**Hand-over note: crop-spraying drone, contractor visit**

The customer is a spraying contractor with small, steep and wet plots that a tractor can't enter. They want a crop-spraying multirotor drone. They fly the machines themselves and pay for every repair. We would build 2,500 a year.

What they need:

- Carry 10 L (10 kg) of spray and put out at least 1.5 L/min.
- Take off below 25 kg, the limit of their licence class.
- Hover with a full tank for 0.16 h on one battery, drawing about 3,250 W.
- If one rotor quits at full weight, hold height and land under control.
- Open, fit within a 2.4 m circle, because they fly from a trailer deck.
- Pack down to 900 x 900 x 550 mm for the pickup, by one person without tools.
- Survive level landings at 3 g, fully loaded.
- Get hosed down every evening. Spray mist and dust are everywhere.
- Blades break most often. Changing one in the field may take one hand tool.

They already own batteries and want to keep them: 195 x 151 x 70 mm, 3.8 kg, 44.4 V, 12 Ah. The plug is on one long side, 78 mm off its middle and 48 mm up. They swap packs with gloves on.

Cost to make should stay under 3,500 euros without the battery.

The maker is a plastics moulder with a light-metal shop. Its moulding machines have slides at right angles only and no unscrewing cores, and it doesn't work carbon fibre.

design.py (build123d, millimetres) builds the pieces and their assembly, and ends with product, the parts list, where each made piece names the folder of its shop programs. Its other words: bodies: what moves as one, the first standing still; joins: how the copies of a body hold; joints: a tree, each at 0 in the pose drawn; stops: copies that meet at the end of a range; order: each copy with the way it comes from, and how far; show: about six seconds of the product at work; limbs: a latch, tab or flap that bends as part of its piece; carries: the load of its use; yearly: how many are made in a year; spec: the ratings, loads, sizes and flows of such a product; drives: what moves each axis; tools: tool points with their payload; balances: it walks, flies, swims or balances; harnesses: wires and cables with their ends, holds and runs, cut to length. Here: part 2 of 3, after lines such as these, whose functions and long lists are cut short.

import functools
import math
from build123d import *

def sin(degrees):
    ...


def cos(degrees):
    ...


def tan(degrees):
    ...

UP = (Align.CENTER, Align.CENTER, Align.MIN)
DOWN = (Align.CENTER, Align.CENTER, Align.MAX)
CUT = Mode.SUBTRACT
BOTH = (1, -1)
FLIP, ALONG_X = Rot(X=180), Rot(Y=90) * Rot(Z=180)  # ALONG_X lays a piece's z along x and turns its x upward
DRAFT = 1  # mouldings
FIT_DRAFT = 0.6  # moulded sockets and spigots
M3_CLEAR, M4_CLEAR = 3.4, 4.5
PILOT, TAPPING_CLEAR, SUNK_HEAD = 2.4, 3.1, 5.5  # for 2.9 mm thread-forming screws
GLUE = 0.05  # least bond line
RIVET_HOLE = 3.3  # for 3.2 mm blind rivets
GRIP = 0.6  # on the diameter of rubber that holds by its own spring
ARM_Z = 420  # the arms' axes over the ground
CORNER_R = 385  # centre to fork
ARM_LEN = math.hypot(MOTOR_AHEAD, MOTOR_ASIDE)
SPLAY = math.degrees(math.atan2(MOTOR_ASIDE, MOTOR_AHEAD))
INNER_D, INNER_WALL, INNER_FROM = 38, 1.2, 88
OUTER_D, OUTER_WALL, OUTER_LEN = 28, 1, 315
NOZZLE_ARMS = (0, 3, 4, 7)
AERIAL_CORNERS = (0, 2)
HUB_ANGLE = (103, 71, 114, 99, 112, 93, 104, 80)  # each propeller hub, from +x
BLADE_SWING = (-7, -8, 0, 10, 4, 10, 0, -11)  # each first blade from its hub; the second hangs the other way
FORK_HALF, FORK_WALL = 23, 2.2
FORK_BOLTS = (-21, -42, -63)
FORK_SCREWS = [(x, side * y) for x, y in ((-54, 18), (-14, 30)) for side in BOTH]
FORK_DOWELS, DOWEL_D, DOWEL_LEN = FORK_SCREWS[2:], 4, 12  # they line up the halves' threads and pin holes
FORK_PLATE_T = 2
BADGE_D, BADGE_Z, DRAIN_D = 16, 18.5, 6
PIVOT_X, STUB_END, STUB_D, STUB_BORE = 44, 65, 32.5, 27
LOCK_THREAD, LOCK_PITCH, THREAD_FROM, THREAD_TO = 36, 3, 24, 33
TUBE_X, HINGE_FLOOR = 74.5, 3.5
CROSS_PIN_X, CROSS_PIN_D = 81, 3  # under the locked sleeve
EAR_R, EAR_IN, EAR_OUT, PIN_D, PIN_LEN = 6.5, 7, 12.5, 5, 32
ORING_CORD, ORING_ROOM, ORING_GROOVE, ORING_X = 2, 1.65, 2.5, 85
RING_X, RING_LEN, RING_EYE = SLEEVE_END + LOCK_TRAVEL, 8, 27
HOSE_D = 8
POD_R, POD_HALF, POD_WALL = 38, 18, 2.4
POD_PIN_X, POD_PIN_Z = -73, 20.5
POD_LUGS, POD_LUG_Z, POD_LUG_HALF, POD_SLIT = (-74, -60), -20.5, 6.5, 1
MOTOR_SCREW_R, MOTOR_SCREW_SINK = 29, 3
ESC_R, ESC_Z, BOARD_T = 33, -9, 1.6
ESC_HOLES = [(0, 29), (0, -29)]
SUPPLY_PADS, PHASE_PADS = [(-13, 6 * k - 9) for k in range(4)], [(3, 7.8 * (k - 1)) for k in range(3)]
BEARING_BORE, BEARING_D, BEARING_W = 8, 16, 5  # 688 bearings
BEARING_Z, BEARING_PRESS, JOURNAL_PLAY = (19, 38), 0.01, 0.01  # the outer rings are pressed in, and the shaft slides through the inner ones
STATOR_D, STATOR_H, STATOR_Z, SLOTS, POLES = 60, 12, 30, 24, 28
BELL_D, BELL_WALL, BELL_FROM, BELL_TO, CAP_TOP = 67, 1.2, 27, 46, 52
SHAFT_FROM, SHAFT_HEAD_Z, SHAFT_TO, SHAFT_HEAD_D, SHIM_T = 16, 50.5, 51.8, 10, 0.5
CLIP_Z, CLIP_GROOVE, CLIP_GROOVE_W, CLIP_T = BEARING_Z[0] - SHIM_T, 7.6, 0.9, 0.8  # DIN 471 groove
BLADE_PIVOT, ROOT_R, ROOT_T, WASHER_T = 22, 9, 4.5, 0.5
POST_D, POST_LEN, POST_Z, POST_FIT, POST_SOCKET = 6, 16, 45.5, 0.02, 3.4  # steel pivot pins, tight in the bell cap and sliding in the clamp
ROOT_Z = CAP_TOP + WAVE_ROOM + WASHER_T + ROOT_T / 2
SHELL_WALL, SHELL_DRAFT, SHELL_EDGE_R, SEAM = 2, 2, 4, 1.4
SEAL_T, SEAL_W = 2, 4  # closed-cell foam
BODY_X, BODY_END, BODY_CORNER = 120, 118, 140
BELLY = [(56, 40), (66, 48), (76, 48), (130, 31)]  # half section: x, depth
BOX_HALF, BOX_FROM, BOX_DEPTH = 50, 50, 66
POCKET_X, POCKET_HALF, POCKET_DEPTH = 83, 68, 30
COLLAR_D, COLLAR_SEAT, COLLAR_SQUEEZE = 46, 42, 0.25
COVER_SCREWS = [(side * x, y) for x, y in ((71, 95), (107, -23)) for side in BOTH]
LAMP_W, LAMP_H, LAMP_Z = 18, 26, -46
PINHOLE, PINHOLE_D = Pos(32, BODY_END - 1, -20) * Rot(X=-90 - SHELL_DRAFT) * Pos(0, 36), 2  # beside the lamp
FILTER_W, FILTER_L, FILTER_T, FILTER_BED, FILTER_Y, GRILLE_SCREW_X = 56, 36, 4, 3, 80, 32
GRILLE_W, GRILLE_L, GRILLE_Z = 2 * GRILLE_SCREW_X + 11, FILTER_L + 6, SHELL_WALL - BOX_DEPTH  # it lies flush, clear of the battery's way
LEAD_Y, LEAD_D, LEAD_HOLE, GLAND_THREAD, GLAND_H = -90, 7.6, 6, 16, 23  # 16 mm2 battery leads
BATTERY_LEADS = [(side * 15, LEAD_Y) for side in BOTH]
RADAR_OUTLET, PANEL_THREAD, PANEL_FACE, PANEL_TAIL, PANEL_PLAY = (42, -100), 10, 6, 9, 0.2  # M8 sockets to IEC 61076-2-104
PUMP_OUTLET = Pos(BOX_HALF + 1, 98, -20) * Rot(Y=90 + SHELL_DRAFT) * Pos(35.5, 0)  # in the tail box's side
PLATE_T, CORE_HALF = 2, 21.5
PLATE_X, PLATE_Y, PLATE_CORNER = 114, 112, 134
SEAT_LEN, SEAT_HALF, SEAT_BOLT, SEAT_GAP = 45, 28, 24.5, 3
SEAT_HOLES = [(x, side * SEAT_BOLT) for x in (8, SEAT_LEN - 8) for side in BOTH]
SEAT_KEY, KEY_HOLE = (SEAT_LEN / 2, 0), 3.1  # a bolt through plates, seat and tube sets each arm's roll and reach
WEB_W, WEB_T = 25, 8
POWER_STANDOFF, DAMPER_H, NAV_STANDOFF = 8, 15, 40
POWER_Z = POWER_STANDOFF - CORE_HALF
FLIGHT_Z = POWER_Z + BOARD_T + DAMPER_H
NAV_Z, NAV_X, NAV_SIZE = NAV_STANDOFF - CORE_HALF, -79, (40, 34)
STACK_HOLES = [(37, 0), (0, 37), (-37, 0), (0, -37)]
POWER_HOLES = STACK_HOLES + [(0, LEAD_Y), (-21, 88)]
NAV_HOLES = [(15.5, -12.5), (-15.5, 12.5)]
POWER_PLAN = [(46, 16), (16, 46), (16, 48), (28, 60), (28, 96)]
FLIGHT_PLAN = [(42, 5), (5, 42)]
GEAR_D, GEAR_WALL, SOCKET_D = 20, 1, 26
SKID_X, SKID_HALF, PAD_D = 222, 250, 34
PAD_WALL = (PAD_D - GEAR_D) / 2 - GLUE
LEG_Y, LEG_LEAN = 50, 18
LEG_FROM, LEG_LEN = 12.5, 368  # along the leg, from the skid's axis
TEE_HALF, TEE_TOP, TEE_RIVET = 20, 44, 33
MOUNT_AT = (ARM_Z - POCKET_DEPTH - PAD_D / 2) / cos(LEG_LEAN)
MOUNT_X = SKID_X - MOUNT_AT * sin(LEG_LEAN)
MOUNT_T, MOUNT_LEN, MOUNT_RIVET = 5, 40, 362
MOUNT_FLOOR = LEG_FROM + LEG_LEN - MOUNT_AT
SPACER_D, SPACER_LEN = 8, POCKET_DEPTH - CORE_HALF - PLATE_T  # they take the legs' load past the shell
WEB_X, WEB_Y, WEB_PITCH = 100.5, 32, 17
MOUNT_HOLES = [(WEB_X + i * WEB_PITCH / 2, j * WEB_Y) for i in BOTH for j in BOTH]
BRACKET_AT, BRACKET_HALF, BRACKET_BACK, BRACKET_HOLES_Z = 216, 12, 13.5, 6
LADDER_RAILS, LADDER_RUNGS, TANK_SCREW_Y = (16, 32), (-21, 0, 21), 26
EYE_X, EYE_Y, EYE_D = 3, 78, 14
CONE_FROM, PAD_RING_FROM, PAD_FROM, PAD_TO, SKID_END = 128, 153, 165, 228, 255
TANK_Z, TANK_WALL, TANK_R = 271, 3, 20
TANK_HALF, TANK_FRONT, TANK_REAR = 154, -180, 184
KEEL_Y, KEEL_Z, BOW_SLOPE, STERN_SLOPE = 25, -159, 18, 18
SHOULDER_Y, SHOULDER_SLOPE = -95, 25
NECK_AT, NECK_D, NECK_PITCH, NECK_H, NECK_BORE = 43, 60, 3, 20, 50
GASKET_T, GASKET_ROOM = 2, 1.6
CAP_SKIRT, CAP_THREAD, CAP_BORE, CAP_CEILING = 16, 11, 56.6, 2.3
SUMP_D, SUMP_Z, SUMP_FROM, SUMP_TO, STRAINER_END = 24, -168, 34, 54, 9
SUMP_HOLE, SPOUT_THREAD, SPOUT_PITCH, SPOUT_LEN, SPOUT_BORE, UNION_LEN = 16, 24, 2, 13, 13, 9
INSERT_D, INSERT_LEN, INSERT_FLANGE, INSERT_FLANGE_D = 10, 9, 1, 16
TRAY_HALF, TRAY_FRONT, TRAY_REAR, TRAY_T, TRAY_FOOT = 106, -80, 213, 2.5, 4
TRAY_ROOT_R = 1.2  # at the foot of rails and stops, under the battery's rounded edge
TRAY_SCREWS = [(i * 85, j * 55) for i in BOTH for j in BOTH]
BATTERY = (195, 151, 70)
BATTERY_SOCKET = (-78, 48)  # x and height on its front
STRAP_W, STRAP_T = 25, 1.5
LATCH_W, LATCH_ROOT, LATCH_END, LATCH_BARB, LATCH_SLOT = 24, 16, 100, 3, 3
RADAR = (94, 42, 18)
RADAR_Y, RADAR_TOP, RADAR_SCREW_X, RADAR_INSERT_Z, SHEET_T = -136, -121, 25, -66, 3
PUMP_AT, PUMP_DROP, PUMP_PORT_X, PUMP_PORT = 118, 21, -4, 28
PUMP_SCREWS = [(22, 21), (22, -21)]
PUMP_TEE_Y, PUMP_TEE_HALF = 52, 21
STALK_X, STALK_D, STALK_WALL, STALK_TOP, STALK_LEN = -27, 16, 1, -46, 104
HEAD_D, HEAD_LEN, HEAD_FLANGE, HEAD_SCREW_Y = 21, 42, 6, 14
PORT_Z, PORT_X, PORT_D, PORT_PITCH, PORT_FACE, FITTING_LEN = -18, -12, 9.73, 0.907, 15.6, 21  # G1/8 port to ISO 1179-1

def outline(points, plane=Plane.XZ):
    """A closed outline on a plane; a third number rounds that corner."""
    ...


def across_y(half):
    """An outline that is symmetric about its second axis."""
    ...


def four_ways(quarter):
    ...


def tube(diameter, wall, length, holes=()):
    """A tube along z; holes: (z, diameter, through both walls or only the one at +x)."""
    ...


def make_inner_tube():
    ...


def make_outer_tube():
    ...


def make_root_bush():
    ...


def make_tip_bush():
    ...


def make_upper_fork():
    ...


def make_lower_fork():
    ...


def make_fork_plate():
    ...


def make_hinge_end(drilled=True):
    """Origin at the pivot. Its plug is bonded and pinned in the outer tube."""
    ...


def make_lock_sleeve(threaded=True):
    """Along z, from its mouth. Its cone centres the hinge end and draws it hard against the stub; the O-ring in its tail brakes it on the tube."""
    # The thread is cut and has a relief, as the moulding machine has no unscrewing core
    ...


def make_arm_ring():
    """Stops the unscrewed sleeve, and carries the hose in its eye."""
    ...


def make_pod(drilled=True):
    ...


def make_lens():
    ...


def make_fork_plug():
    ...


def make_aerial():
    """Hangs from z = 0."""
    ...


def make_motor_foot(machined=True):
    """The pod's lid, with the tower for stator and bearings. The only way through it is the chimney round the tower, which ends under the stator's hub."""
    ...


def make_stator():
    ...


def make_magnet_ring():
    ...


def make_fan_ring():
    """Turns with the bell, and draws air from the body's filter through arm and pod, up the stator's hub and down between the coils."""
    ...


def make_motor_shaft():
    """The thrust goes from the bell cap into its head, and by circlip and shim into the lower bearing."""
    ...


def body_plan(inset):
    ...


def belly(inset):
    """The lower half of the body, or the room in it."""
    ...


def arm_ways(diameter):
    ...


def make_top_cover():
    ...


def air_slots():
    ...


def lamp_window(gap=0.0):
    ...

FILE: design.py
def make_lower_shell(drilled=True):
    mounts = [(side * x, y, -CORE_HALF - PLATE_T) for x, y in MOUNT_HOLES for side in BOTH]
    grille = [(side * GRILLE_SCREW_X, FILTER_Y, GRILLE_Z) for side in BOTH]
    with BuildPart() as shell:
        add(belly(0))
        add([belly(SHELL_WALL), arm_ways(COLLAR_SEAT), lamp_window()], mode=CUT)
        split(bisect_by=Plane.XY.offset(-SEAM / 2), keep=Keep.BOTTOM)
        with Locations(*mounts):  # collars round the metal spacers
            Cone(SPACER_D / 2 + 1.8, SPACER_D / 2 + 1.6, SPACER_LEN - 1, align=DOWN)
            Cone(SPACER_D / 2 + 0.1, SPACER_D / 2 + 0.2, SPACER_LEN, align=DOWN, mode=CUT)
        with Locations(*grille):
            Cone(3.2, 3, 10, align=UP)
            Cylinder(PILOT / 2, 8.5, align=UP, mode=CUT)
        extrude(Pos(0, FILTER_Y, -BOX_DEPTH) * air_slots(), 10, mode=CUT)
        for places, diameter in ((BATTERY_LEADS, GLAND_THREAD), ([RADAR_OUTLET], PANEL_THREAD)):
            with Locations(*places):
                Cylinder((diameter + PANEL_PLAY) / 2, BOX_DEPTH, align=DOWN, mode=CUT)
        if drilled:
            for place, diameter in ((PUMP_OUTLET, PANEL_THREAD + PANEL_PLAY), (PINHOLE, PINHOLE_D)):
                with Locations(place):
                    Cylinder(diameter / 2, 3 * SHELL_WALL, mode=CUT)
    return shell.part


def seam_seal(heading):
    """The self-adhesive strip on the lower shell's rim, from one arm collar to the next."""
    with BuildPart() as seal:
        extrude(body_plan(0) - body_plan(SEAL_W), SEAL_T)
        apex = COLLAR_D / 2 * math.sqrt(2)
        extrude(Rot(Z=heading) * outline([(apex, 0), (apex + 150, -150), (apex + 150, 150)], Plane.XY), SEAL_T, mode=Mode.INTERSECT)
    return seal.part


def make_side_seal():
    return seam_seal(0)


def make_end_seal():
    return seam_seal(90)


def make_arm_collar():
    """Along z; the shells' outer face lies at z = 0."""
    bore, seat, rim = (INNER_D - GRIP) / 2, COLLAR_SEAT / 2 + COLLAR_SQUEEZE, COLLAR_D / 2
    with BuildPart() as collar:
        revolve(outline([(bore, -5), (rim, -5, 0.5), (rim, -3), (seat, -3), (seat, 0), (rim, 0), (rim, 3.5, 2), (bore, 3.5)]), Axis.Z)
    return collar.part


def make_filter():
    with BuildPart() as pad:
        with BuildSketch():
            RectangleRounded(FILTER_W - 0.4, FILTER_L - 0.4, 2)
        extrude(amount=FILTER_T)
    return pad.part


def make_grille():
    with BuildPart() as grille:
        with BuildSketch():
            RectangleRounded(GRILLE_W, GRILLE_L, 4)
        extrude(amount=SHELL_WALL, taper=SHELL_DRAFT)
        chamfer(grille.edges().group_by(Axis.Z)[-1], 0.6)
        extrude(air_slots(), SHELL_WALL, mode=CUT)
        with Locations(*[(side * GRILLE_SCREW_X, 0, SHELL_WALL) for side in BOTH]):
            CounterSinkHole(TAPPING_CLEAR / 2, SUNK_HEAD / 2, counter_sink_angle=90)
    return grille.part


def make_status_lamp():
    with BuildPart() as lamp:
        add(lamp_window(GLUE))
        with Locations((0, BODY_END - 7, LAMP_Z)):
            Box(LAMP_W + 4, 4, LAMP_H + 2)
        with Locations(*[(side * (LAMP_W / 2 - 3), BODY_END, LAMP_Z) for side in BOTH]):  # flutes
            Cylinder(0.6, LAMP_H, mode=CUT)
    return lamp.part


SEAT_BOLTS, KEY_BOLTS = ([tuple((Rot(Z=45 + 90 * k) * Pos(INNER_FROM + x, y)).position)[:2] for k in range(4) for x, y in holes] for holes in (SEAT_HOLES, [SEAT_KEY]))
MOUNT_BOLTS = [(side * x, y) for side in BOTH for x, y in MOUNT_HOLES]
STANDOFF_HOLES = POWER_HOLES + [(NAV_X + x, y) for x, y in NAV_HOLES]


def core_plate():
    diagonal = PLATE_CORNER * math.sqrt(2)
    with BuildSketch() as plate:
        add(outline(four_ways([(PLATE_X, diagonal - PLATE_X, 4), (diagonal - PLATE_Y, PLATE_Y, 4)]), Plane.XY))
        with Locations(*SEAT_BOLTS, *KEY_BOLTS):
            Circle(M3_CLEAR / 2, mode=CUT)
        with Locations(*MOUNT_BOLTS):
            Circle(M4_CLEAR / 2, mode=CUT)
    return plate.sketch


def make_lower_plate():
    with BuildPart() as plate:
        with BuildSketch():
            add(core_plate())
            with Locations((0, 94)):  # ways for air and cables
                RectangleRounded(28, 26, 8, mode=CUT)
            with Locations(*BATTERY_LEADS):
                Circle(8, mode=CUT)
            with Locations(RADAR_OUTLET):
                Circle(7, mode=CUT)
            with Locations((64, 0), (0, 58), (0, -58)):
                Circle(15, mode=CUT)
            Circle(26, mode=CUT)
            with Locations(*STANDOFF_HOLES):
                Circle(1.6, mode=CUT)
        extrude(amount=PLATE_T)
    return plate.part


def make_upper_plate():
    with BuildPart() as plate:
        with BuildSketch():
            add(core_plate())
            add(outline(four_ways([(100, 22, 6), (84, 22, 6), (30, 76, 6), (30, 98, 6)]), Plane.XY), mode=CUT)  # hands reach the plugs here
            with Locations(*COVER_SCREWS):
                Circle(2.1, mode=CUT)  # M3 clinch nuts
        extrude(amount=PLATE_T)
    return plate.part


WEB_TAPPED = 9.5
WEB_HOLES = [end * Pos(side * WEB_PITCH / 2, 0, CORE_HALF) for end in (Pos(), FLIP) for side in BOTH]


def make_core_web():
    """Stands between the plates over a leg mount, so that both take the legs' bending."""
    with BuildPart() as web:
        Box(WEB_W, WEB_T, 2 * CORE_HALF)
        with Locations(*WEB_HOLES):
            Cylinder(2, WEB_TAPPED, align=DOWN, mode=CUT)  # M4
    return web.part


def seat_section():
    with BuildSketch() as section:
        Circle(CORE_HALF + 0.3)
        with Locations(*[(side * SEAT_BOLT, 0) for side in BOTH]):
            Rectangle(2 * (SEAT_HALF - SEAT_BOLT), 2 * CORE_HALF)
        fillet(section.vertices().filter_by(lambda v: abs(v.Y) < 10 and abs(v.Y) > 1), 1)
        Circle(INNER_D / 2 + 0.03, mode=CUT)
        Rectangle(2 * SEAT_HALF, 2 * CORE_HALF, mode=Mode.INTERSECT)
    return section.sketch


def make_arm_seat():
    """A slit collar along x, which the bolts through both plates draw shut."""
    with BuildPart() as seat:
        extrude(Plane.YZ * seat_section(), SEAT_LEN)
        Box(SEAT_LEN, SEAT_HALF, SEAT_GAP, align=(Align.MIN, Align.MIN, Align.CENTER), mode=CUT)
        with Locations(*SEAT_HOLES):
            Cylinder(M3_CLEAR / 2, 2 * CORE_HALF, mode=CUT)
        with Locations(SEAT_KEY):
            Cylinder(KEY_HOLE / 2, 2 * CORE_HALF, mode=CUT)
    return seat.part


def board(shape, holes, hole=3.2):
    with BuildPart() as bare:
        extrude(shape, BOARD_T)
        with Locations(*holes):
            Cylinder(hole / 2, BOARD_T, align=UP, mode=CUT)
    return bare.part


def make_power_board():
    with BuildSketch() as shape:
        add(outline(four_ways(POWER_PLAN), Plane.XY))
        with Locations(*BATTERY_LEADS):
            Circle(LEAD_HOLE / 2, mode=CUT)
    return board(shape.sketch, POWER_HOLES)


def make_flight_board():
    return board(outline(four_ways(FLIGHT_PLAN), Plane.XY), STACK_HOLES)


def make_navigation_board():
    return board(RectangleRounded(*NAV_SIZE, 2), NAV_HOLES)


def make_motor_board():
    with BuildSketch() as shape:
        Circle(ESC_R)
        with PolarLocations(MOTOR_SCREW_R + 3, 4, 45):
            SlotCenterToCenter(6, 9.6, mode=CUT)
        with Locations(*SUPPLY_PADS, *PHASE_PADS):
            Circle(1.1, mode=CUT)
    return board(shape.sketch, ESC_HOLES, 2.4)


# ---------------------------------------------------------------- landing gear

LEG_RIVETS = (TEE_RIVET, BRACKET_AT + BRACKET_HOLES_Z, MOUNT_RIVET)
LEG_HOLES = [(at - LEG_FROM, RIVET_HOLE, False) for at in LEG_RIVETS]
GEAR_BORE = GEAR_D / 2 + GLUE


def make_leg():
    return tube(GEAR_D, GEAR_WALL, LEG_LEN, LEG_HOLES)


def make_skid():
    return tube(GEAR_D, GEAR_WALL, 2 * SKID_HALF)


def gear_socket(depth):
    """The room for a tube, from its floor at z = 0 upward."""
    with BuildPart() as room:
        Cone(GEAR_BORE, GEAR_BORE + depth * tan(FIT_DRAFT), depth, align=UP)
        with Locations((0, 0, depth)):
            Cone(GEAR_BORE, GEAR_BORE + 0.9, 0.9, align=DOWN)
    return room.part


def tee_throat():
    return Solid.make_cone(GEAR_BORE - 1.1, GEAR_BORE - 0.9, LEG_FROM)


def make_skid_tee(drilled=True):
    """The skid runs along y, the leg along z."""
    with BuildPart() as tee:
        Cylinder(SOCKET_D / 2 + 0.3, 2 * TEE_HALF, rotation=(90, 0, 0))
        Cylinder(SOCKET_D / 2, TEE_TOP, align=UP)
        with Locations(Rot(X=90), Rot(X=-90)):
            add(gear_socket(TEE_HALF), mode=CUT)
        with Locations((0, 0, LEG_FROM)):
            add(gear_socket(TEE_TOP - LEG_FROM), mode=CUT)
        add(tee_throat(), mode=CUT)
        if drilled:
            with Locations(Pos(Z=TEE_RIVET) * Rot(Y=90)):
                Cylinder(RIVET_HOLE / 2, SOCKET_D, align=UP, mode=CUT)
    return tee.part


def make_leg_mount(machined=True):
    """Two leg sockets along z, under a flange that lies flat on the spacers. Each leg brings 20 N m in a landing at 3 g."""
    level, core = Rot(Y=LEG_LEAN), GEAR_BORE - 0.3
    legs, throat = [(0, side * LEG_Y) for side in BOTH], core - 0.8
    with BuildPart() as room:
        revolve(outline([(0, -MOUNT_LEN), (GEAR_BORE + 0.7, -MOUNT_LEN), (core, 1 - MOUNT_LEN), (throat, MOUNT_FLOOR), (throat + 0.7, 8), (0, 8)]), Axis.Z)
    with BuildPart() as mount:
        with BuildSketch(Plane.XY.offset(8)):
            RectangleRounded(30, 2 * POCKET_HALF - 4, 6)
        extrude(amount=-20, taper=2)
        split(bisect_by=Plane(level * Pos(Z=-MOUNT_T)))
        with Locations(*[(x, y, -MOUNT_LEN) for x, y in legs]):
            Cone(SOCKET_D / 2 - 0.15, SOCKET_D / 2 + 0.58, MOUNT_LEN + 8, align=UP)
        split(bisect_by=Plane(level), keep=Keep.BOTTOM)
        with Locations(*legs):
            add(room.part, mode=CUT)
        if machined:
            with Locations(*[(x, y, MOUNT_FLOOR) for x, y in legs]):
                Cylinder(GEAR_BORE, MOUNT_LEN, align=DOWN, mode=CUT)
            with Locations(*[level * Pos(x - MOUNT_X, y) for x, y in MOUNT_HOLES]):
                Cylinder(M4_CLEAR / 2, 3 * MOUNT_T, mode=CUT)
            with Locations(*[Pos(x, y, MOUNT_RIVET - MOUNT_AT) * Rot(Y=90) for x, y in legs]):
                Cylinder(RIVET_HOLE / 2, SOCKET_D, align=UP, mode=CUT)
    return mount.part


def make_mount_spacer():
    return tube(SPACER_D, 1.85, SPACER_LEN)


def make_tank_bracket(drilled=True):
    """Two collars on the legs, a back for the tank, a ladder brace outside, and an eye at each end."""
    legs, eyes = [(0, side * LEG_Y) for side in BOTH], [(EYE_X, side * EYE_Y) for side in BOTH]
    near, far = LADDER_RAILS
    with BuildPart() as bracket:
        with BuildSketch() as plan:
            with Locations(*legs):
                Circle(SOCKET_D / 2 + 0.05)
            with Locations((-BRACKET_BACK - 0.05, 0)):
                Rectangle(3.6, 2 * LEG_Y, align=(Align.MIN, Align.CENTER))
            fillet(plan.vertices().filter_by(lambda v: abs(v.Y) < LEG_Y - 1), 1.2)
        extrude(amount=BRACKET_HALF, both=True, taper=FIT_DRAFT)
        bars = [((near, 0), 4, 2 * LEG_Y), ((far, 0), 4, 2 * LEG_Y), *[(((near + far) / 2, y), far - near, 4) for y in LADDER_RUNGS],
                *[((far / 2 + 7, side * LEG_Y), far - 9.5, 4) for side in BOTH], *[((EYE_X, side * (EYE_Y - 12.5)), 4, 9) for side in BOTH]]
        for at, length, width in bars:
            with BuildSketch():
                with Locations(at):
                    Rectangle(length, width)
            extrude(amount=-10, taper=DRAFT)
        with Locations(*eyes):
            Cone(EYE_D / 2 + 2.3, EYE_D / 2 + 2.5, 10, align=DOWN)
            Cone(EYE_D / 2 + GLUE + 0.18, EYE_D / 2 + GLUE, 10, align=DOWN, mode=CUT)
        with Locations(*[Pos(at) * flip for at in legs for flip in (Rot(X=0), Rot(X=180))]):
            add(gear_socket(BRACKET_HALF), mode=CUT)
        if drilled:
            with Locations(*[Pos(x, y, BRACKET_HOLES_Z) * Rot(Y=90) for x, y in legs]):
                Cylinder(RIVET_HOLE / 2, SOCKET_D, align=UP, mode=CUT)
            with Locations(*[Pos(0, side * TANK_SCREW_Y, BRACKET_HOLES_Z) * Rot(Y=-90) for side in BOTH]):
                Cylinder(M4_CLEAR / 2, SOCKET_D, align=UP, mode=CUT)
    return bracket.part


def make_pad():
    return tube(PAD_D, PAD_WALL, PAD_TO - PAD_FROM)


def make_pad_ring():
    length, r = PAD_FROM - PAD_RING_FROM, PAD_D / 2 - 0.8
    with BuildPart() as ring:
        revolve(outline([(GEAR_BORE + 0.15, 0), (GEAR_BORE + 1.9, 0), (GEAR_BORE + 2.1, length - 4), (r - 2.1, length - 4), (r - 1.9, 0), (r, 0),
                         (r - 0.2, length, 1), (GEAR_BORE, length)]), Axis.Z)
        with PolarLocations(r - 0.3, 16):  # grip ribs
            Cone(0.9, 0.7, length - 2, align=UP)
    return ring.part


def make_pad_cone():
    length = PAD_RING_FROM - CONE_FROM
    with BuildPart() as cone:
        revolve(outline([(GEAR_BORE + length * tan(FIT_DRAFT), 0), (14.5, 0), (14.3, 8), (12, length), (GEAR_BORE, length)]), Axis.Z)
    return cone.part


def make_skid_cap():
    length, depth = SKID_END - PAD_TO, SKID_HALF - PAD_TO
    with BuildPart() as cap:
        revolve(outline([(GEAR_D / 2 + 0.8, 0), (PAD_D / 2 - 0.5, 0), (PAD_D / 2 - 1, length, 8), (0, length), (0, depth), ((GEAR_D - GRIP) / 2 - 0.2, depth), ((GEAR_D - GRIP) / 2, 1)]), Axis.Z)
    return cap.part


# ---------------------------------------------------------------- tank and spray

TANK = Pos(Z=TANK_Z)
GEAR = [Rot(Z=turn) * Pos(SKID_X, 0, PAD_D / 2) * Rot(Y=-LEG_LEAN) for turn in (0, 180)]  # z runs up the legs
BRACKETS = [side * Pos(Z=BRACKET_AT) for side in GEAR]
# Places on the tank, with z pointing out of its wall, but into it at STERN
NECK = Pos(0, SHOULDER_Y) * Rot(X=SHOULDER_SLOPE) * Pos(0, -NECK_AT)
SUMP = Pos(0, SUMP_TO, SUMP_Z) * Rot(X=-90)
STERN = Pos(0, KEEL_Y, KEEL_Z) * Rot(X=STERN_SLOPE) * Pos(0, PUMP_AT)
SIDE_INSERTS = [TANK.inverse() * at * Pos(-BRACKET_BACK - INSERT_FLANGE, side * TANK_SCREW_Y, BRACKET_HOLES_Z) * Rot(Y=90) for at in BRACKETS for side in BOTH]
TRAY_INSERTS = [Pos(at) for at in TRAY_SCREWS]
RADAR_INSERTS = [Pos(side * RADAR_SCREW_X, TANK_FRONT, RADAR_INSERT_Z) * Rot(X=90) for side in BOTH]
PUMP_INSERTS = [STERN * Pos(at) * Rot(X=180) for at in PUMP_SCREWS]
INSERTS = SIDE_INSERTS + TRAY_INSERTS + RADAR_INSERTS + PUMP_INSERTS
# The tank's faces on the right side: a point and the way out
TANK_FACES = [
    ((0, 0, 0), (0, 0, 1)),
    ((0, SHOULDER_Y, 0), (0, -sin(SHOULDER_SLOPE), cos(SHOULDER_SLOPE))),
    ((0, TANK_FRONT, 0), (0, -1, 0)),
    ((0, TANK_REAR, 0), (0, 1, 0)),
    ((0, KEEL_Y, KEEL_Z), (0, -sin(BOW_SLOPE), -cos(BOW_SLOPE))),
    ((0, KEEL_Y, KEEL_Z), (0, sin(STERN_SLOPE), -cos(STERN_SLOPE))),
    (tuple(SIDE_INSERTS[0].position), (cos(LEG_LEAN), 0, sin(LEG_LEAN))),
    ((TANK_HALF, -30, 0), (cos(5), -sin(5), 0)),
    ((TANK_HALF, 45, 0), (cos(9), sin(9), 0)),
    ((135, KEEL_Y, KEEL_Z), (cos(22), 0, -sin(22))),
    ((85, TANK_REAR, -95), (cos(48), sin(48), -0.45)),
]


@functools.cache
def tank_body(inset):
    """The tank's outside, or the room in it."""
    with BuildPart() as solid:
        Box(500, 500, 500)
        for (x, y, z), (i, j, k) in TANK_FACES:
            for side in BOTH if i else (1,):
                split(bisect_by=Plane((side * x, y, z), z_dir=(side * i, j, k)).offset(-TANK_R), keep=Keep.BOTTOM)
        offset(amount=TANK_R - inset)
        pot, r = Pos(0, SUMP_FROM, SUMP_Z), SUMP_D / 2 + 4 - inset
        revolve(pot * outline([(0, 20), (r, 20), (r, -r, 12 - inset), (0, -r)]), Axis(pot))
        with Locations(SUMP * Pos(Z=-inset)):
            Cylinder(SUMP_D / 2 - inset, SUMP_TO - SUMP_FROM - 5, align=DOWN)
    return solid.part


def make_tank():
    with BuildPart() as tank:
        add(tank_body(0))
        add(tank_body(TANK_WALL), mode=CUT)
        for places, diameter in (([NECK], NECK_BORE), ([SUMP], SUMP_HOLE), (INSERTS, INSERT_D)):
            with Locations(*places):
                Cylinder(diameter / 2, 2 * TANK_WALL + 2, mode=CUT)
    return tank.part


def make_filler_neck():
    """z = 0 is the tank's face."""
    r, spigot = NECK_D / 2, NECK_BORE / 2 - 0.1
    with BuildPart() as neck:
        revolve(outline([(spigot, -TANK_WALL), (spigot, 0), (r + 3, 0), (r + 3, 3), (r, 3), (r, NECK_H - 6), (r - 2, NECK_H - 5), (r - 2, NECK_H), (r - 5, NECK_H),
                         (spigot - 2, 0), (spigot - 2, -TANK_WALL)]), Axis.Z)
    return neck.part


def make_filler_cap(threaded=True):
    """z = 0 is the neck's rim."""
    # The thread is cut, as the moulding machine has no unscrewing core
    r, skirt, top = NECK_D / 2, CAP_SKIRT, GASKET_ROOM + 2.5
    floor, mouth = CAP_BORE / 2, CAP_BORE / 2 + (skirt + GASKET_ROOM) * tan(FIT_DRAFT)
    with BuildPart() as cap:
        revolve(outline([(0.75, CAP_CEILING), (r - 5.2, CAP_CEILING), (r - 4.4, GASKET_ROOM), (floor, GASKET_ROOM), (mouth, -skirt), (r + 2.7, -skirt),
                         (r + 2.3, top, 2), (0.75, top)]), Axis.Z)  # the hole lets air in, through the vent membrane
        with Locations((0, 0, -skirt)):
            with PolarLocations(r + 2.2, 18):
                Cone(1.6, 1.3, skirt + 1, align=UP)
            if threaded:
                Cylinder(r, CAP_THREAD, align=UP, mode=CUT)
    return cap.part


def make_vent_membrane():
    with BuildPart() as membrane:
        Cylinder(12.5, 0.3, align=DOWN)
    return membrane.part


def make_filler_gasket():
    return tube(CAP_BORE + GRIP, 4, GASKET_T)


def make_outlet_spout():
    """z = 0 is the sump's end, to which it is welded."""
    r, pilot, bore = SPOUT_THREAD / 2, SUMP_HOLE / 2 - 0.1, SPOUT_BORE / 2
    with BuildPart() as spout:
        revolve(outline([(bore, -TANK_WALL), (pilot, -TANK_WALL), (pilot, 0), (r, 0), (r, SPOUT_LEN - 0.6), (r - 0.6, SPOUT_LEN), (bore, SPOUT_LEN)]), Axis.Z)
    return spout.part


def make_outlet_gasket():
    return tube(SPOUT_THREAD - 1.2, 4.8, GASKET_T)


def make_outlet_strainer():
    """z = 0 is the spout's rim. A union nut that shuts the gasket in, a mesh thimble inside, and a nipple with its nut for the hose."""
    r = SPOUT_THREAD / 2
    with BuildPart() as outlet:
        revolve(outline([(0, -30), (6, -30), (6, GASKET_ROOM), (r, GASKET_ROOM), (r, -UNION_LEN), (r + 2.5, -UNION_LEN), (r + 2.5, 4.5, 1), (7, 4.5), (6.5, STRAINER_END),
                         (3, STRAINER_END), (3, 0), (5, -1), (5, -29), (0, -29)]), Axis.Z)
        with Locations((0, 0, -UNION_LEN)), PolarLocations(r + 2.3, 12):  # grip ribs
            Cylinder(1, UNION_LEN + 3, align=UP)
        with Locations((0, 0, -20)), PolarLocations(5.5, 6):
            Box(3, 3.5, 16, mode=CUT)
    return outlet.part


def make_battery_tray():
    """z = 0 is the underside of its deck. The battery rides over the tongue's barb, which springs up behind it; a thumb presses it down again."""
    half_x, half_y, strap = BATTERY[0] / 2 + 0.6, BATTERY[1] / 2, STRAP_W / 2 + 3
    catch = half_y + 0.5
    with BuildPart() as tray:
        extrude(outline(across_y([(TRAY_HALF, TRAY_FRONT - 4, 6), (TRAY_HALF, TRAY_REAR, 4)]), Plane.XY), TRAY_T, taper=DRAFT)
        rails = [((side * (half_x + 1.3), (start + end) / 2), 2.6, end - start, 14) for side in BOTH for start, end in ((TRAY_FRONT, -strap), (strap, TRAY_REAR - 2))]
        stops = [((side * 60, -half_y - 1.4), 79, 2.6, 10) for side in BOTH]
        for at, width, length, height in rails + stops:
            with BuildSketch(Plane.XY.offset(TRAY_T)):
                with Locations(at):
                    Rectangle(width, length)
            extrude(amount=height, taper=DRAFT)
        deck = tray.faces().filter_by(Plane.XY).sort_by(Axis.Z)[1]
        fillet([edge for root in deck.inner_wires() for edge in root.edges()], TRAY_ROOT_R)
        with Locations(*[(x, y, -TRAY_FOOT) for x, y in TRAY_SCREWS]):
            Cone(7.2, 7.5, TRAY_FOOT, align=UP)
            Cylinder(M4_CLEAR / 2, TRAY_T, align=UP, mode=CUT)
        with Locations(*[(x, y, TRAY_T) for x, y in TRAY_SCREWS]):
            Cone(4.7, 5, TRAY_FOOT, align=DOWN, mode=CUT)
        with BuildSketch():
            with Locations((0, (TRAY_REAR - 18 + half_y + 12) / 2)):  # the battery slides in on the rails beside this window
                RectangleRounded(2 * half_x - 8, TRAY_REAR - 18 - half_y - 12, 8)
            with Locations(*[(side * x, y) for x in (13, 39, 65) for y in (-32, 32) for side in BOTH if y < 0 or x > LATCH_W]):
                RectangleRounded(16, 50, 5)
            with Locations(*[(side * (half_x + 0.6), 0) for side in BOTH]):
                RectangleRounded(5, STRAP_W + 2, 1.5)
            with Locations((0, (LATCH_ROOT + LATCH_END) / 2)):
                Rectangle(LATCH_W + 2 * LATCH_SLOT, LATCH_END - LATCH_ROOT)
                Rectangle(LATCH_W, LATCH_END - LATCH_ROOT, mode=CUT)
        extrude(amount=TRAY_T, mode=CUT)
        barb = [(catch, TRAY_T), (catch + 0.05, TRAY_T + LATCH_BARB), (catch + 1.2, TRAY_T + LATCH_BARB), (catch + 8, TRAY_T)]
        extrude(outline(barb, Plane.YZ), LATCH_W / 2 - 1, both=True)
    return tray.part


def make_battery():
    with BuildPart() as pack:
        Box(*BATTERY, align=UP)
        fillet(pack.edges().filter_by(lambda edge: edge.center().Z > 1), 5)
        fillet(pack.faces().sort_by(Axis.Z)[0].edges(), 1.5)
        with Locations((BATTERY_SOCKET[0], -BATTERY[1] / 2, BATTERY_SOCKET[1])):  # QS8 socket, for 8 mm pins
            Box(16, 4, 30)
            with Locations(*[Pos(Z=side * 6.5) * Rot(X=90) for side in BOTH]):
                Cylinder(4, 24, mode=CUT)
    return pack.part


def make_battery_strap():
    """A loop across battery and tray, ahead of the tail box, where a hand reaches over the pack."""
    with BuildPart() as strap:
        with BuildSketch(Plane.XZ):
            for grow, mode in ((STRAP_T, Mode.ADD), (0, CUT)):
                x = BATTERY[0] / 2 + grow
                add(outline(across_y([(x, -grow, 1 + grow), (x, TRAY_T + BATTERY[2] + grow, 5 + grow)]), Plane.XY), mode=mode)
        extrude(amount=STRAP_W / 2, both=True)
    return strap.part


RADAR_TAB_W, RADAR_LAND, RADAR_BEND_R = 16, 12, 3
RADAR_RISE, RADAR_REACH = RADAR_INSERT_Z - RADAR_TOP, RADAR_Y - TANK_FRONT + INSERT_FLANGE + SHEET_T  # to the holes, from the outer corner


def make_radar_bracket():
    """Origin at the outer corner of its bend."""
    with BuildPart() as bracket:
        end, top = RADAR_REACH + RADAR_LAND, RADAR_RISE + RADAR_TAB_W / 2
        section = [(0, 0, RADAR_BEND_R + SHEET_T), (end, 0), (end, SHEET_T), (SHEET_T, SHEET_T, RADAR_BEND_R), (SHEET_T, top), (0, top)]
        extrude(outline(section, Plane.YZ), RADAR_SCREW_X + RADAR_TAB_W / 2, both=True)
        Box(2 * RADAR_SCREW_X - RADAR_TAB_W, 2 * (RADAR_REACH - RADAR_LAND), 4 * RADAR_RISE, mode=CUT)
        with Locations(*[(side * RADAR_SCREW_X, RADAR_REACH) for side in BOTH]):
            Cylinder(M3_CLEAR / 2, 4 * SHEET_T, mode=CUT)
        with Locations(*[Pos(side * RADAR_SCREW_X, 0, RADAR_RISE) * Rot(X=90) for side in BOTH]):
            Cylinder(M4_CLEAR / 2, 4 * SHEET_T, mode=CUT)
    return bracket.part


def make_radar():
    with BuildPart() as radar:
        Box(*RADAR, align=DOWN)
        fillet(radar.edges().filter_by(Axis.Z), 6)
        fillet(radar.faces().sort_by(Axis.Z)[0].edges(), 3)
        with Locations(Pos(RADAR[0] / 2, -12, -RADAR[2] / 2) * Rot(Y=90)):
            Cone(4, 3, 6, align=UP)
        with Locations(*[(side * RADAR_SCREW_X, 0) for side in BOTH]):
            Cylinder(1.5, 7, align=DOWN, mode=CUT)
    return radar.part


def make_pump():
    """Head, crank case and motor along x; the foot lies above, the ports point along y."""
    foot = PUMP_DROP - INSERT_FLANGE
    with BuildPart() as pump:
        with BuildSketch(Plane.YZ.offset(-33)):
            RectangleRounded(37, 37, 6)
        extrude(amount=38)
        revolve(outline([(5, 0), (5, 17.5), (12, 17.5), (12, 16), (56, 16, 2), (56, 0)], Plane.XY), Axis.X)
        with Locations(Plane.YZ.offset(-33)):
            with GridLocations(26, 26, 2, 2):
                Cylinder(2.7, 2, align=DOWN)
        with Locations((PUMP_SCREWS[0][0], 0, foot)):
            Box(20, 52, 3, align=DOWN)
            Box(20, 16, 6, align=DOWN)
        with Locations(*[(x, y, foot) for x, y in PUMP_SCREWS]):
            Cylinder(M4_CLEAR / 2, 3, align=DOWN, mode=CUT)
        with Locations(Pos(PUMP_PORT_X, 0) * Rot(X=90)):
            Cylinder(7, 2 * PUMP_PORT)
            Cylinder(3, 2 * PUMP_PORT, mode=CUT)
        with Locations(Pos(PUMP_PORT_X, PUMP_PORT) * Rot(X=90)):
            Cylinder(HOSE_D / 2, 12, align=UP, mode=CUT)
        revolve(outline([(-2, 0), (-2, 2.05), (1, 2.05), (1, 8), (14, 8), (14, 12.5), (48, 12.5), (48, 2.05), (54, 2.05), (54, 0)], Plane.XY), Axis.X, mode=CUT)
    return pump.part


def make_pump_rotor():
    with BuildPart() as rotor:
        revolve(outline([(-1.9, 0), (-1.9, 2), (16, 2), (16, 12), (46, 12), (46, 2), (53.9, 2), (53.9, 0)], Plane.XY), Axis.X)
        with Locations(Pos(6, 1.2) * Rot(Y=90)):  # the eccentric that works the diaphragm
            Cylinder(6, 6)
    return rotor.part


def make_pump_tee():
    """Its stem points to -y and plugs into the pump."""
    stem = PUMP_TEE_Y - PUMP_PORT + 12
    with BuildPart() as tee:
        Cylinder(7, 2 * PUMP_TEE_HALF, rotation=(0, 90, 0))
        with Locations(Rot(X=90)):
            Cylinder(6, 14, align=UP)
            Cylinder(HOSE_D / 2, stem, align=UP)
            Cylinder(2.8, stem, align=UP, mode=CUT)
        Cylinder(3, 2 * PUMP_TEE_HALF, rotation=(0, 90, 0), mode=CUT)
    return tee.part


WYE_IN, WYE_OUT, WYE_SPREAD = -18, 22, 7.2


def make_hose_wye():
    """One socket below, two above."""
    with BuildPart() as wye:
        Cylinder(EYE_D / 2, -WYE_IN, align=DOWN)
        with BuildSketch():
            SlotCenterToCenter(2 * WYE_SPREAD, EYE_D + 0.4, rotation=90)
        extrude(amount=10)
        with Locations(*[(0, side * WYE_SPREAD, 3) for side in BOTH]):
            Cylinder(EYE_D / 2 - 0.2, WYE_OUT - 3, align=UP)
            Cylinder(3, WYE_OUT, align=UP, mode=CUT)
        with Locations((0, 0, 5)):
            Box(5, 2 * WYE_SPREAD, 5, mode=CUT)
            Cylinder(3, 30, align=DOWN, mode=CUT)
    return wye.part


PORT = Pos(PORT_X, 0, PORT_Z) * Rot(Y=-90 - DRAFT)


def stalk_head_room():
    """The socket for the stalk and the passage above it."""
    seat, bore = STALK_TOP + POD_HALF, STALK_D / 2 + GLUE
    with BuildPart() as room:
        revolve(outline([(0, -10), (6.4, -10, 1), (6.8, seat), (bore, seat), (bore + 0.15, 0.5 - HEAD_LEN), (bore + 0.6, -HEAD_LEN), (0, -HEAD_LEN)]), Axis.Z)
    return room.part


def port_core(past=2):
    """The port as moulded; it is drilled and tapped."""
    with BuildPart() as pin:
        revolve(outline([(-4, 0), (-4, 3.8), (PORT_X - past, 3.8 + (past - PORT_X - 4) * tan(DRAFT)), (PORT_X - past, 0)], Plane.XY.offset(PORT_Z)), Axis((0, 0, PORT_Z), (1, 0, 0)))
    return pin.part

def make_stalk_head(drilled=True):
    """Hangs from z = 0 under a pod."""
    land = PORT_FACE / 2
    boss = outline(across_y([(land + 0.25, 0), (land - 0.1, PORT_Z - land, land - 0.5)]), Plane.YZ)
    with BuildPart() as head:
        with BuildSketch():
            SlotCenterToCenter(2 * HEAD_SCREW_Y, 8, rotation=90)
        extrude(amount=-HEAD_FLANGE, taper=DRAFT)
        Cone(HEAD_D / 2, HEAD_D / 2 + 0.5, HEAD_LEN, align=DOWN)
        extrude(boss, PORT_X - 1)
        split(bisect_by=Plane(PORT), keep=Keep.BOTTOM)
        add([stalk_head_room(), port_core()], mode=CUT)
        Cone(7.3, 7.6, 7, align=DOWN, mode=CUT)
        for x, length, depth in ((-8, 3, 7), (-9.3, 2.6, 11.5)):  # the port's boss is cored out
            with BuildSketch():
                with Locations((x, 0)):
                    Rectangle(length, 9)
            extrude(amount=-depth, taper=DRAFT, mode=CUT)
        with Locations(*[(0, side * HEAD_SCREW_Y) for side in BOTH]):
            Cylinder(TAPPING_CLEAR / 2, HEAD_FLANGE, align=DOWN, mode=CUT)
        if drilled:
            with Locations(PORT):
                Cylinder(PORT_D / 2, 11, align=DOWN, mode=CUT)
    return head.part


def make_stalk():
    return tube(STALK_D, STALK_WALL, STALK_LEN)


def make_hose_fitting():
    with BuildPart() as fitting:
        revolve(outline([(0, -6), (PORT_D / 2, -6), (PORT_D / 2, 0), (6.9, 0), (6.9, 18.5, 0.6), (5, 18.5), (5, 19.6), (6, 19.6), (6, FITTING_LEN), (0, FITTING_LEN)]), Axis.Z)
        with BuildSketch():
            RegularPolygon(7, 6, major_radius=False, rotation=30)
        extrude(amount=5)
        Cylinder(3, 3 * FITTING_LEN, mode=CUT)
    return fitting.part


def make_nozzle_body():
    """z = 0 is the stalk's end; the anti-drip valve points to -x."""
    with BuildPart() as nozzle:
        revolve(outline([(0, 12), (10.5, 12), (10.5, -4), (8, -7), (8, -24), (0, -24)]), Axis.Z)
        with Locations(Pos(Z=-4) * Rot(Y=-90)):
            Cylinder(6, 16, align=UP)
        with Locations(Pos(-15, 0, -4) * Rot(Y=-90)):
            Cone(11, 10, 13, align=UP)
        Cylinder(STALK_D / 2 + GLUE, 12, align=UP, mode=CUT)
        Cylinder(3, 60, mode=CUT)
    return nozzle.part


def make_nozzle_cap():
    with BuildPart() as cap:
        revolve(outline([(8, -16), (15, -16), (15, -24, 2), (11, -29), (5, -29), (5, -26), (8, -26)]), Axis.Z)
        with Locations(*[(0, side * 15.5, -20.5) for side in BOTH]):  # wings
            Box(7, 8, 8)
    return cap.part


def make_nozzle_tip():
    with BuildPart() as tip:
        revolve(outline([(2, -24), (7.5, -24), (7.5, -26), (4.9, -26), (4.9, -33, 2), (0.5, -33), (0.5, -31), (2, -29)]), Axis.Z)
        extrude(outline([(0, -31), (1, -33.5), (-1, -33.5)], Plane.YZ), 6, both=True, mode=CUT)  # the fan's slit
    return tip.part


# ---------------------------------------------------------------- standard parts


def screw(d, length, head, key, point):
    """head: its outline from the bearing face up; point: the tip's diameter and length."""
    with BuildPart() as piece:
        revolve(outline([(0, -length), (point[0] / 2, -length), (d / 2, point[1] - length), (d / 2, 0), *head, (0, head[-1][1])]), Axis.Z)
        with BuildSketch(Plane.XY.offset(head[-1][1])):
            if key:
                RegularPolygon(key / 2, 6, major_radius=False)
            else:
                Rectangle(d, d / 4)
                Rectangle(d / 4, d)
        extrude(amount=-0.55 * head[-1][1], mode=CUT)
    return piece.part


@functools.cache
def make_cap_screw(length, d=3):
    head = 0.75 * d + 0.5
    return screw(d, length, [(head, 0), (head, 0.9 * d), (0.9 * head, d)], d / 2 + 1, (0.77 * d, 0.12 * d))


@functools.cache
def make_button_screw(d, length):
    return screw(d, length, [(0.95 * d, 0), (0.95 * d, 0.08 * d), (0.8 * d, 0.32 * d), (0.42 * d, 0.55 * d)], d / 2 + 0.5, (0.77 * d, 0.12 * d))


@functools.cache
def make_tapping_screw(d, length):
    return screw(d, length, [(0.95 * d, 0), (0.95 * d, 0.48 * d), (0.62 * d, 0.83 * d)], None, (0.2 * d, 0.8 * d))


def make_sunk_screw(d=2.9, length=9.5):
    """z = 0 is the top of its head."""
    with BuildPart() as piece:
        revolve(outline([(0, -length), (0.1 * d, -length), (d / 2, 0.8 * d - length), (d / 2, (d - SUNK_HEAD) / 2), (SUNK_HEAD / 2, 0), (0, 0)]), Axis.Z)
        with BuildSketch():
            Rectangle(d, d / 4)
            Rectangle(d / 4, d)
        extrude(amount=-1, mode=CUT)
    return piece.part


def hex_nut(flats, bore, height):
    with BuildPart() as nut:
        with BuildSketch():
            RegularPolygon(flats / 2, 6, major_radius=False)
            Circle(bore / 2, mode=CUT)
        extrude(amount=height)
    return nut.part


def make_nut():
    return hex_nut(5.5, 3, 2.4)


def make_lock_nut():
    with BuildPart() as nut:
        add(make_nut())
        revolve(outline([(1.5, 2.4), (2.6, 2.4), (2.2, 4), (1.5, 4)]), Axis.Z)
    return nut.part


def make_blind_rivet():
    """As set through a socket and a leg's wall, with the rest of its mandrel in it."""
    back = (GEAR_D - SOCKET_D) / 2 - GEAR_WALL - 0.15
    with BuildPart() as rivet:
        revolve(outline([(0, 0.4), (1, 0.4), (1, 1.3), (2.3, 1.1), (3.35, 0.45), (3.35, 0), (1.6, 0), (1.6, back), (2.3, back - 0.8, 0.8),
                         (1.7, back - 3.2), (1.4, back - 4.5, 0.8), (0, back - 4.5)]), Axis.Z)
    return rivet.part


def make_clinch_nut():
    with BuildPart() as nut:
        revolve(outline([(1.5, -0.9), (2.1, -0.9), (2.1, 0), (3.15, 0), (3.15, 1.5), (1.5, 1.5)]), Axis.Z)
    return nut.part


@functools.cache
def make_standoff(length):
    with BuildPart() as standoff:
        Cylinder(0.59 * 5.5, length, align=UP)
        chamfer(standoff.edges().filter_by(GeomType.CIRCLE), 0.44)
        with BuildSketch():
            RegularPolygon(2.75, 6, major_radius=False, rotation=30)
        extrude(amount=length, mode=Mode.INTERSECT)
        with Locations((0, 0, length)):
            Cylinder(1.5, 6, align=DOWN, mode=CUT)
        revolve(outline([(0, 0), (1.175, 0), (1.175, -0.75), (1.5, -0.75), (1.5, -5.7), (1.2, -6), (0, -6)]), Axis.Z)
    return standoff.part


def make_flight_damper():
    """A waist of gel between two brass ends. On four of them the flight board swings at about 25 Hz, well under the rotors' 58 to 157."""
    with BuildPart() as damper:
        revolve(outline([(0, -6), (1.2, -6), (1.5, -5.7), (1.5, 2), (2.7, 2), (2.1, 5.5), (2.7, DAMPER_H - 6), (0, DAMPER_H - 6)]), Axis.Z)
        add([hex_nut(5.5, 3, 2), Pos(Z=DAMPER_H - 6) * hex_nut(5.5, 3, 6)])
    return damper.part


def make_tank_insert():
    """Closed at its inner end; its flange is welded to the tank all round."""
    spigot, rim = INSERT_D / 2 - 0.1, INSERT_FLANGE_D / 2
    with BuildPart() as insert:
        revolve(outline([(0, -INSERT_LEN), (spigot, -INSERT_LEN), (spigot, 0), (rim, 0), (rim, INSERT_FLANGE), (2, INSERT_FLANGE), (2, 2 - INSERT_LEN), (0, 2 - INSERT_LEN)]), Axis.Z)
    return insert.part


def round_pin(d, length, bore=0.0):
    with BuildPart() as piece:
        Cylinder(d / 2, length, align=UP)
        chamfer(piece.edges().filter_by(GeomType.CIRCLE), d / 10)
        if bore:
            Cylinder(bore / 2, length, align=UP, mode=CUT)
    return piece.part


def make_hinge_pin():
    return round_pin(PIN_D, PIN_LEN, 2.6)


def make_cross_pin():
    return round_pin(CROSS_PIN_D, OUTER_D, 1.6)


def make_fork_dowel():
    return round_pin(DOWEL_D, DOWEL_LEN)


def make_blade_pin():
    return round_pin(POST_D, POST_LEN)


def make_o_ring():
    with BuildPart() as ring:
        Torus((OUTER_D + ORING_CORD) / 2, ORING_CORD / 2)
    return ring.part


def make_inner_ring():
    return tube(10.56, 1.28, BEARING_W)


def make_outer_ring():
    with BuildPart() as ring:
        revolve(outline([(BEARING_D / 2, 0), (BEARING_D / 2, BEARING_W), (6.8, BEARING_W), (6.8, BEARING_W - 0.3), (5.32, BEARING_W - 0.3), (5.32, 0.3), (6.8, 0.3), (6.8, 0)]), Axis.Z)
    return ring.part


def make_circlip():
    with BuildPart() as clip:
        with BuildSketch():
            with Locations((0, 0.3)):
                Circle(CLIP_GROOVE / 2 + 1.2)
            with Locations((0, -4.5)):
                RectangleRounded(6.6, 4, 0.8)
                Rectangle(1.8, 6, mode=CUT)
            Circle(CLIP_GROOVE / 2, mode=CUT)
            with Locations((2.1, -5.2), (-2.1, -5.2)):
                Circle(0.6, mode=CUT)
        extrude(amount=CLIP_T)
    return clip.part


def make_blade_washer():
    return tube(16, 4.8, WASHER_T)


def make_wave_washer():
    return tube(12, 2.8, 0.5)


def make_bearing_spacer():
    return tube(10.1, 1, BEARING_Z[1] - BEARING_Z[0] - BEARING_W)


def make_shim():
    return tube(10.1, 1, SHIM_T)


def make_gland():
    """As tightened on its lead; z = 0 is the shell's outer face."""
    r, bore = GLAND_THREAD / 2, LEAD_D / 2
    with BuildPart() as gland:
        revolve(outline([(5.4, -7), (r - 0.7, -7), (r, -6.3), (r, 0), (9.5, 0), (9.5, 1), (r, 1), (r, 6.5), (9.1, 6.5), (9.1, GLAND_H, 4), (bore, GLAND_H), (bore, 12), (5.4, 8)]), Axis.Z)
        add([Pos(Z=z) * hex_nut(19, GLAND_THREAD, height) for z, height in ((1, 4.5), (6.5, 8))])
    return gland.part


def make_gland_nut():
    return hex_nut(22, GLAND_THREAD, 5)


def panel_socket(contacts):
    """Fitted from inside; z = 0 is the shell's outer face."""
    r = PANEL_THREAD / 2
    with BuildPart() as piece:
        revolve(outline([(0, -PANEL_TAIL), (r, -PANEL_TAIL), (r, -SHELL_WALL - 2), (6.5, -SHELL_WALL - 2), (6.5, -SHELL_WALL), (r, -SHELL_WALL), (r, PANEL_FACE),
                         (4, PANEL_FACE), (4, -1), (2.7, -1), (2.7, PANEL_FACE - 0.5), (0, PANEL_FACE - 0.5)]), Axis.Z)
        with PolarLocations(1.7, contacts):
            Cylinder(0.5, PANEL_FACE, align=UP, mode=CUT)
    return piece.part


def make_radar_socket():
    return panel_socket(4)


def make_pump_socket():
    return panel_socket(3)


def make_socket_nut():
    return hex_nut(12, PANEL_THREAD, 2.5)


# ---------------------------------------------------------------- where things stand

CORE = Pos(Z=ARM_Z)
DIAGONALS = [CORE * Rot(Z=45 + 90 * k) for k in range(4)]
FORKS = [at * Pos(CORNER_R, 0) for at in DIAGONALS]
HAND = [-1, 1] * 4  # 1: the arm folds, and its rotor turns, anticlockwise
ARMS = [FORKS[n // 2] * Rot(Z=HAND[n] * SPLAY) for n in range(8)]
PODS = [at * Pos(ARM_LEN, 0) for at in ARMS]
HUBS = [Pos(at.position) * Rot(Z=angle) for at, angle in zip(PODS, HUB_ANGLE)]
ROOTS = [at * Rot(Z=turn) * Pos(BLADE_PIVOT, 0, ROOT_Z) * Rot(Z=side * swing) for at, swing in zip(HUBS, BLADE_SWING) for turn, side in ((0, 1), (180, -1))]
HEADS = [PODS[n] * Pos(STALK_X, 0, -POD_HALF) for n in NOZZLE_ARMS]
PORTS = [at * PORT for at in HEADS]
NOZZLES = [PODS[n] * Pos(STALK_X, 0, STALK_TOP - STALK_LEN) for n in NOZZLE_ARMS]
RINGS = [at * Pos(RING_X + RING_LEN / 2, 0) * Rot(X=180 if n in NOZZLE_ARMS else -HAND[n] * 125) * ALONG_X for n, at in enumerate(ARMS)]
FORK_FACES = [at * side * Pos(Z=FORK_HALF) for at in FORKS for side in (Pos(), FLIP)]
AERIALS = [FORKS[k] * Pos(Z=-BADGE_Z) for k in AERIAL_CORNERS]
LEGS = [at * Pos(0, side * LEG_Y) for at in GEAR for side in BOTH]
SKID_ENDS = [at * Rot(X=-side * 90) for at in GEAR for side in BOTH]  # z runs out along the skid
TRAY = TANK * Pos(Z=INSERT_FLANGE + TRAY_FOOT)
PUMP = TANK * STERN * Pos(Z=-PUMP_DROP)
PUMP_TEE = PUMP * Pos(PUMP_PORT_X, PUMP_TEE_Y)
WYES = [at * Pos(EYE_X, side * EYE_Y) for at, side in zip(BRACKETS, BOTH)]
RADAR_AT = TANK * Pos(0, RADAR_Y, RADAR_TOP)
RIM = TANK * NECK * Pos(Z=NECK_H)
OUTLET = TANK * SUMP * Pos(Z=SPOUT_LEN)
GLANDS = [CORE * Pos(x, y, -BELLY[0][1]) * FLIP * Rot(Z=30) for x, y in BATTERY_LEADS]
RADAR_SOCKET, PUMP_SOCKET = CORE * Pos(*RADAR_OUTLET, -BELLY[0][1]) * FLIP, CORE * PUMP_OUTLET

if __name__ == "__main__":

    def copies(piece, places, shift=Pos()):
        return [at * shift * piece for at in places]

    def pattern(places, spots):
        return [at * spot for at in places for spot in spots]

    def on_core(spots, z):
        return [CORE * Pos(x, y, z) for x, y in spots]

    lock_nut, top = make_lock_nut(), CORE_HALF + PLATE_T
    assembly = Compound(children=[
        CORE * Pos(Z=-top) * make_lower_plate(),  # Lower plate-1
        CORE * Pos(Z=CORE_HALF) * make_upper_plate(),  # Upper plate-1
        *copies(make_clinch_nut(), on_core(COVER_SCREWS, CORE_HALF), FLIP),  # Clinch nut
        *copies(make_core_web(), on_core([(i * WEB_X, j * WEB_Y) for i in BOTH for j in BOTH], 0)),  # Core web
        *copies(make_button_screw(4, 10), on_core(MOUNT_BOLTS, top)),  # Web screw
        *copies(make_arm_seat(), DIAGONALS, Pos(INNER_FROM, 0)),  # Arm seat
        *copies(make_cap_screw(50), on_core(KEY_BOLTS + SEAT_BOLTS, top)),  # Seat bolt
        *copies(make_nut(), on_core(KEY_BOLTS + SEAT_BOLTS, -top), FLIP),  # Seat nut
        *copies(make_standoff(POWER_STANDOFF), on_core(POWER_HOLES, -CORE_HALF)),  # Power standoff
        *copies(make_flight_damper(), on_core(STACK_HOLES, POWER_Z + BOARD_T)),  # Flight damper
        *copies(make_standoff(NAV_STANDOFF), on_core(NAV_HOLES, -CORE_HALF), Pos(NAV_X, 0)),  # Navigation standoff
        *copies(lock_nut, on_core(STANDOFF_HOLES, -top), FLIP),  # Standoff nut
        CORE * Pos(Z=POWER_Z) * make_power_board(),  # Power board-1
        CORE * Pos(Z=FLIGHT_Z) * make_flight_board(),  # Flight board-1
        CORE * Pos(NAV_X, 0, NAV_Z) * make_navigation_board(),  # Navigation board-1
        *copies(make_button_screw(3, 6), on_core(POWER_HOLES[4:], POWER_Z) + on_core(STACK_HOLES, FLIGHT_Z) + on_core(STANDOFF_HOLES[-2:], NAV_Z), Pos(Z=BOARD_T)),  # Board screw
        CORE * make_top_cover(),  # Top cover-1
        *copies(make_button_screw(3, 6), on_core(COVER_SCREWS, top + SHELL_WALL)),  # Cover screw
        CORE * make_lower_shell(),  # Lower shell-1
        *copies(make_side_seal(), [CORE, CORE * Rot(Z=180)], Pos(Z=-SEAL_T / 2)),  # Side seal
        *copies(make_end_seal(), [CORE, CORE * Rot(Z=180)], Pos(Z=-SEAL_T / 2)),  # End seal
        *copies(make_arm_collar(), DIAGONALS, Pos(BODY_CORNER, 0) * ALONG_X),  # Arm collar
        CORE * Pos(0, FILTER_Y, GRILLE_Z + (FILTER_BED - FILTER_T) / 2) * make_filter(),  # Filter-1
        CORE * Pos(0, FILTER_Y, GRILLE_Z) * FLIP * make_grille(),  # Grille-1
        *copies(make_sunk_screw(), on_core([(side * GRILLE_SCREW_X, FILTER_Y) for side in BOTH], -BOX_DEPTH), FLIP),  # Grille screw
        CORE * make_status_lamp(),  # Status lamp-1
        *copies(make_gland(), GLANDS),  # Gland
        *copies(make_gland_nut(), GLANDS, Pos(Z=-SHELL_WALL) * FLIP),  # Gland nut
        RADAR_SOCKET * make_radar_socket(),  # Radar socket-1
        PUMP_SOCKET * make_pump_socket(),  # Pump socket-1
        *copies(make_socket_nut(), [RADAR_SOCKET, PUMP_SOCKET]),  # Socket nut
        *copies(make_inner_tube(), DIAGONALS, Pos(INNER_FROM, 0) * ALONG_X),  # Inner tube
        *copies(make_root_bush(), DIAGONALS, Pos(INNER_FROM, 0) * ALONG_X),  # Root bush
        *copies(make_upper_fork(), FORKS),  # Upper fork
        *copies(make_lower_fork(), FORKS, FLIP),  # Lower fork
        *copies(make_fork_dowel(), pattern(FORKS, [Pos(x, y, -DOWEL_LEN / 2) for x, y in FORK_DOWELS])),  # Fork dowel
        *copies(make_fork_plate(), FORK_FACES),  # Fork plate
        *copies(make_tapping_screw(2.9, 9.5), pattern(FORK_FACES, [Pos(x, y, FORK_PLATE_T) for x, y in FORK_SCREWS])),  # Fork screw
        *copies(make_cap_screw(55), pattern(FORK_FACES[::2], [Pos(x, 0, FORK_PLATE_T) for x in FORK_BOLTS])),  # Fork bolt
        *copies(lock_nut, pattern(FORK_FACES[1::2], [Pos(x, 0, FORK_PLATE_T) for x in FORK_BOLTS])),  # Fork nut
        *copies(make_aerial(), AERIALS),  # Aerial
        *copies(make_fork_plug(), [at for k, at in enumerate(FORKS) if k not in AERIAL_CORNERS], Pos(Z=-BADGE_Z)),  # Fork plug
        *copies(make_hinge_pin(), ARMS, Pos(PIVOT_X, 0, -PIN_LEN / 2)),  # Hinge pin
        *copies(make_hinge_end(), ARMS, Pos(PIVOT_X, 0)),  # Hinge end
        *copies(make_outer_tube(), ARMS, Pos(TUBE_X, 0) * ALONG_X),  # Outer tube
        *copies(make_cross_pin(), ARMS, Pos(CROSS_PIN_X, 0, -OUTER_D / 2)),  # Cross pin
        *copies(make_tip_bush(), ARMS, Pos(TUBE_X + OUTER_LEN, 0) * Rot(Z=180) * ALONG_X),  # Tip bush
        *copies(make_o_ring(), ARMS, Pos(ORING_X, 0) * ALONG_X),  # Lock seal
        *copies(make_lock_sleeve(), [at if hand > 0 else at * FLIP for at, hand in zip(ARMS, HAND)], Pos(THREAD_FROM, 0) * ALONG_X),  # Lock sleeve
        *copies(make_arm_ring(), RINGS),  # Arm ring
        *copies(make_pod(), PODS),  # Pod
        *copies(make_tapping_screw(2.9, 13), pattern(PODS, [Pos(x, POD_LUG_HALF, POD_LUG_Z) * Rot(X=-90) for x in POD_LUGS])),  # Pod clamp screw
        *copies(make_button_screw(3, 8), PODS, Pos(POD_PIN_X, 0, POD_PIN_Z)),  # Pod cross screw
        *copies(make_lens(), PODS),  # Lens
        *copies(make_motor_board(), PODS, Pos(Z=ESC_Z)),  # Motor board
        *copies(make_tapping_screw(2.2, 6.5), pattern(PODS, [Pos(x, y, ESC_Z + BOARD_T) for x, y in ESC_HOLES])),  # Motor board screw
        *copies(make_motor_foot(), PODS),  # Motor foot
        *copies(make_cap_screw(40), pattern(PODS, [Rot(Z=45 + 90 * k) * Pos(MOTOR_SCREW_R, 0, MOTOR_SCREW_SINK - POD_HALF) * FLIP for k in range(4)])),  # Motor screw
        *copies(make_stator(), PODS, Pos(Z=STATOR_Z)),  # Stator
        *copies(make_outer_ring(), pattern(PODS, [Pos(Z=z) for z in BEARING_Z])),  # Bearing outer ring
        *copies(make_inner_ring(), pattern(PODS, [Pos(Z=z) for z in BEARING_Z])),  # Bearing inner ring
        *copies(make_bearing_spacer(), HUBS, Pos(Z=BEARING_Z[0] + BEARING_W)),  # Bearing spacer
        *copies(make_motor_shaft(), HUBS, Pos(Z=SHAFT_FROM)),  # Motor shaft
        *copies(make_shim(), HUBS, Pos(Z=CLIP_Z)),  # Shim
        *copies(make_circlip(), HUBS, Pos(Z=CLIP_Z - (CLIP_GROOVE_W + CLIP_T) / 2)),  # Circlip
        *copies(make_magnet_ring(), HUBS, Pos(Z=BELL_FROM)),  # Magnet ring
        *copies(make_fan_ring(), HUBS),  # Fan ring
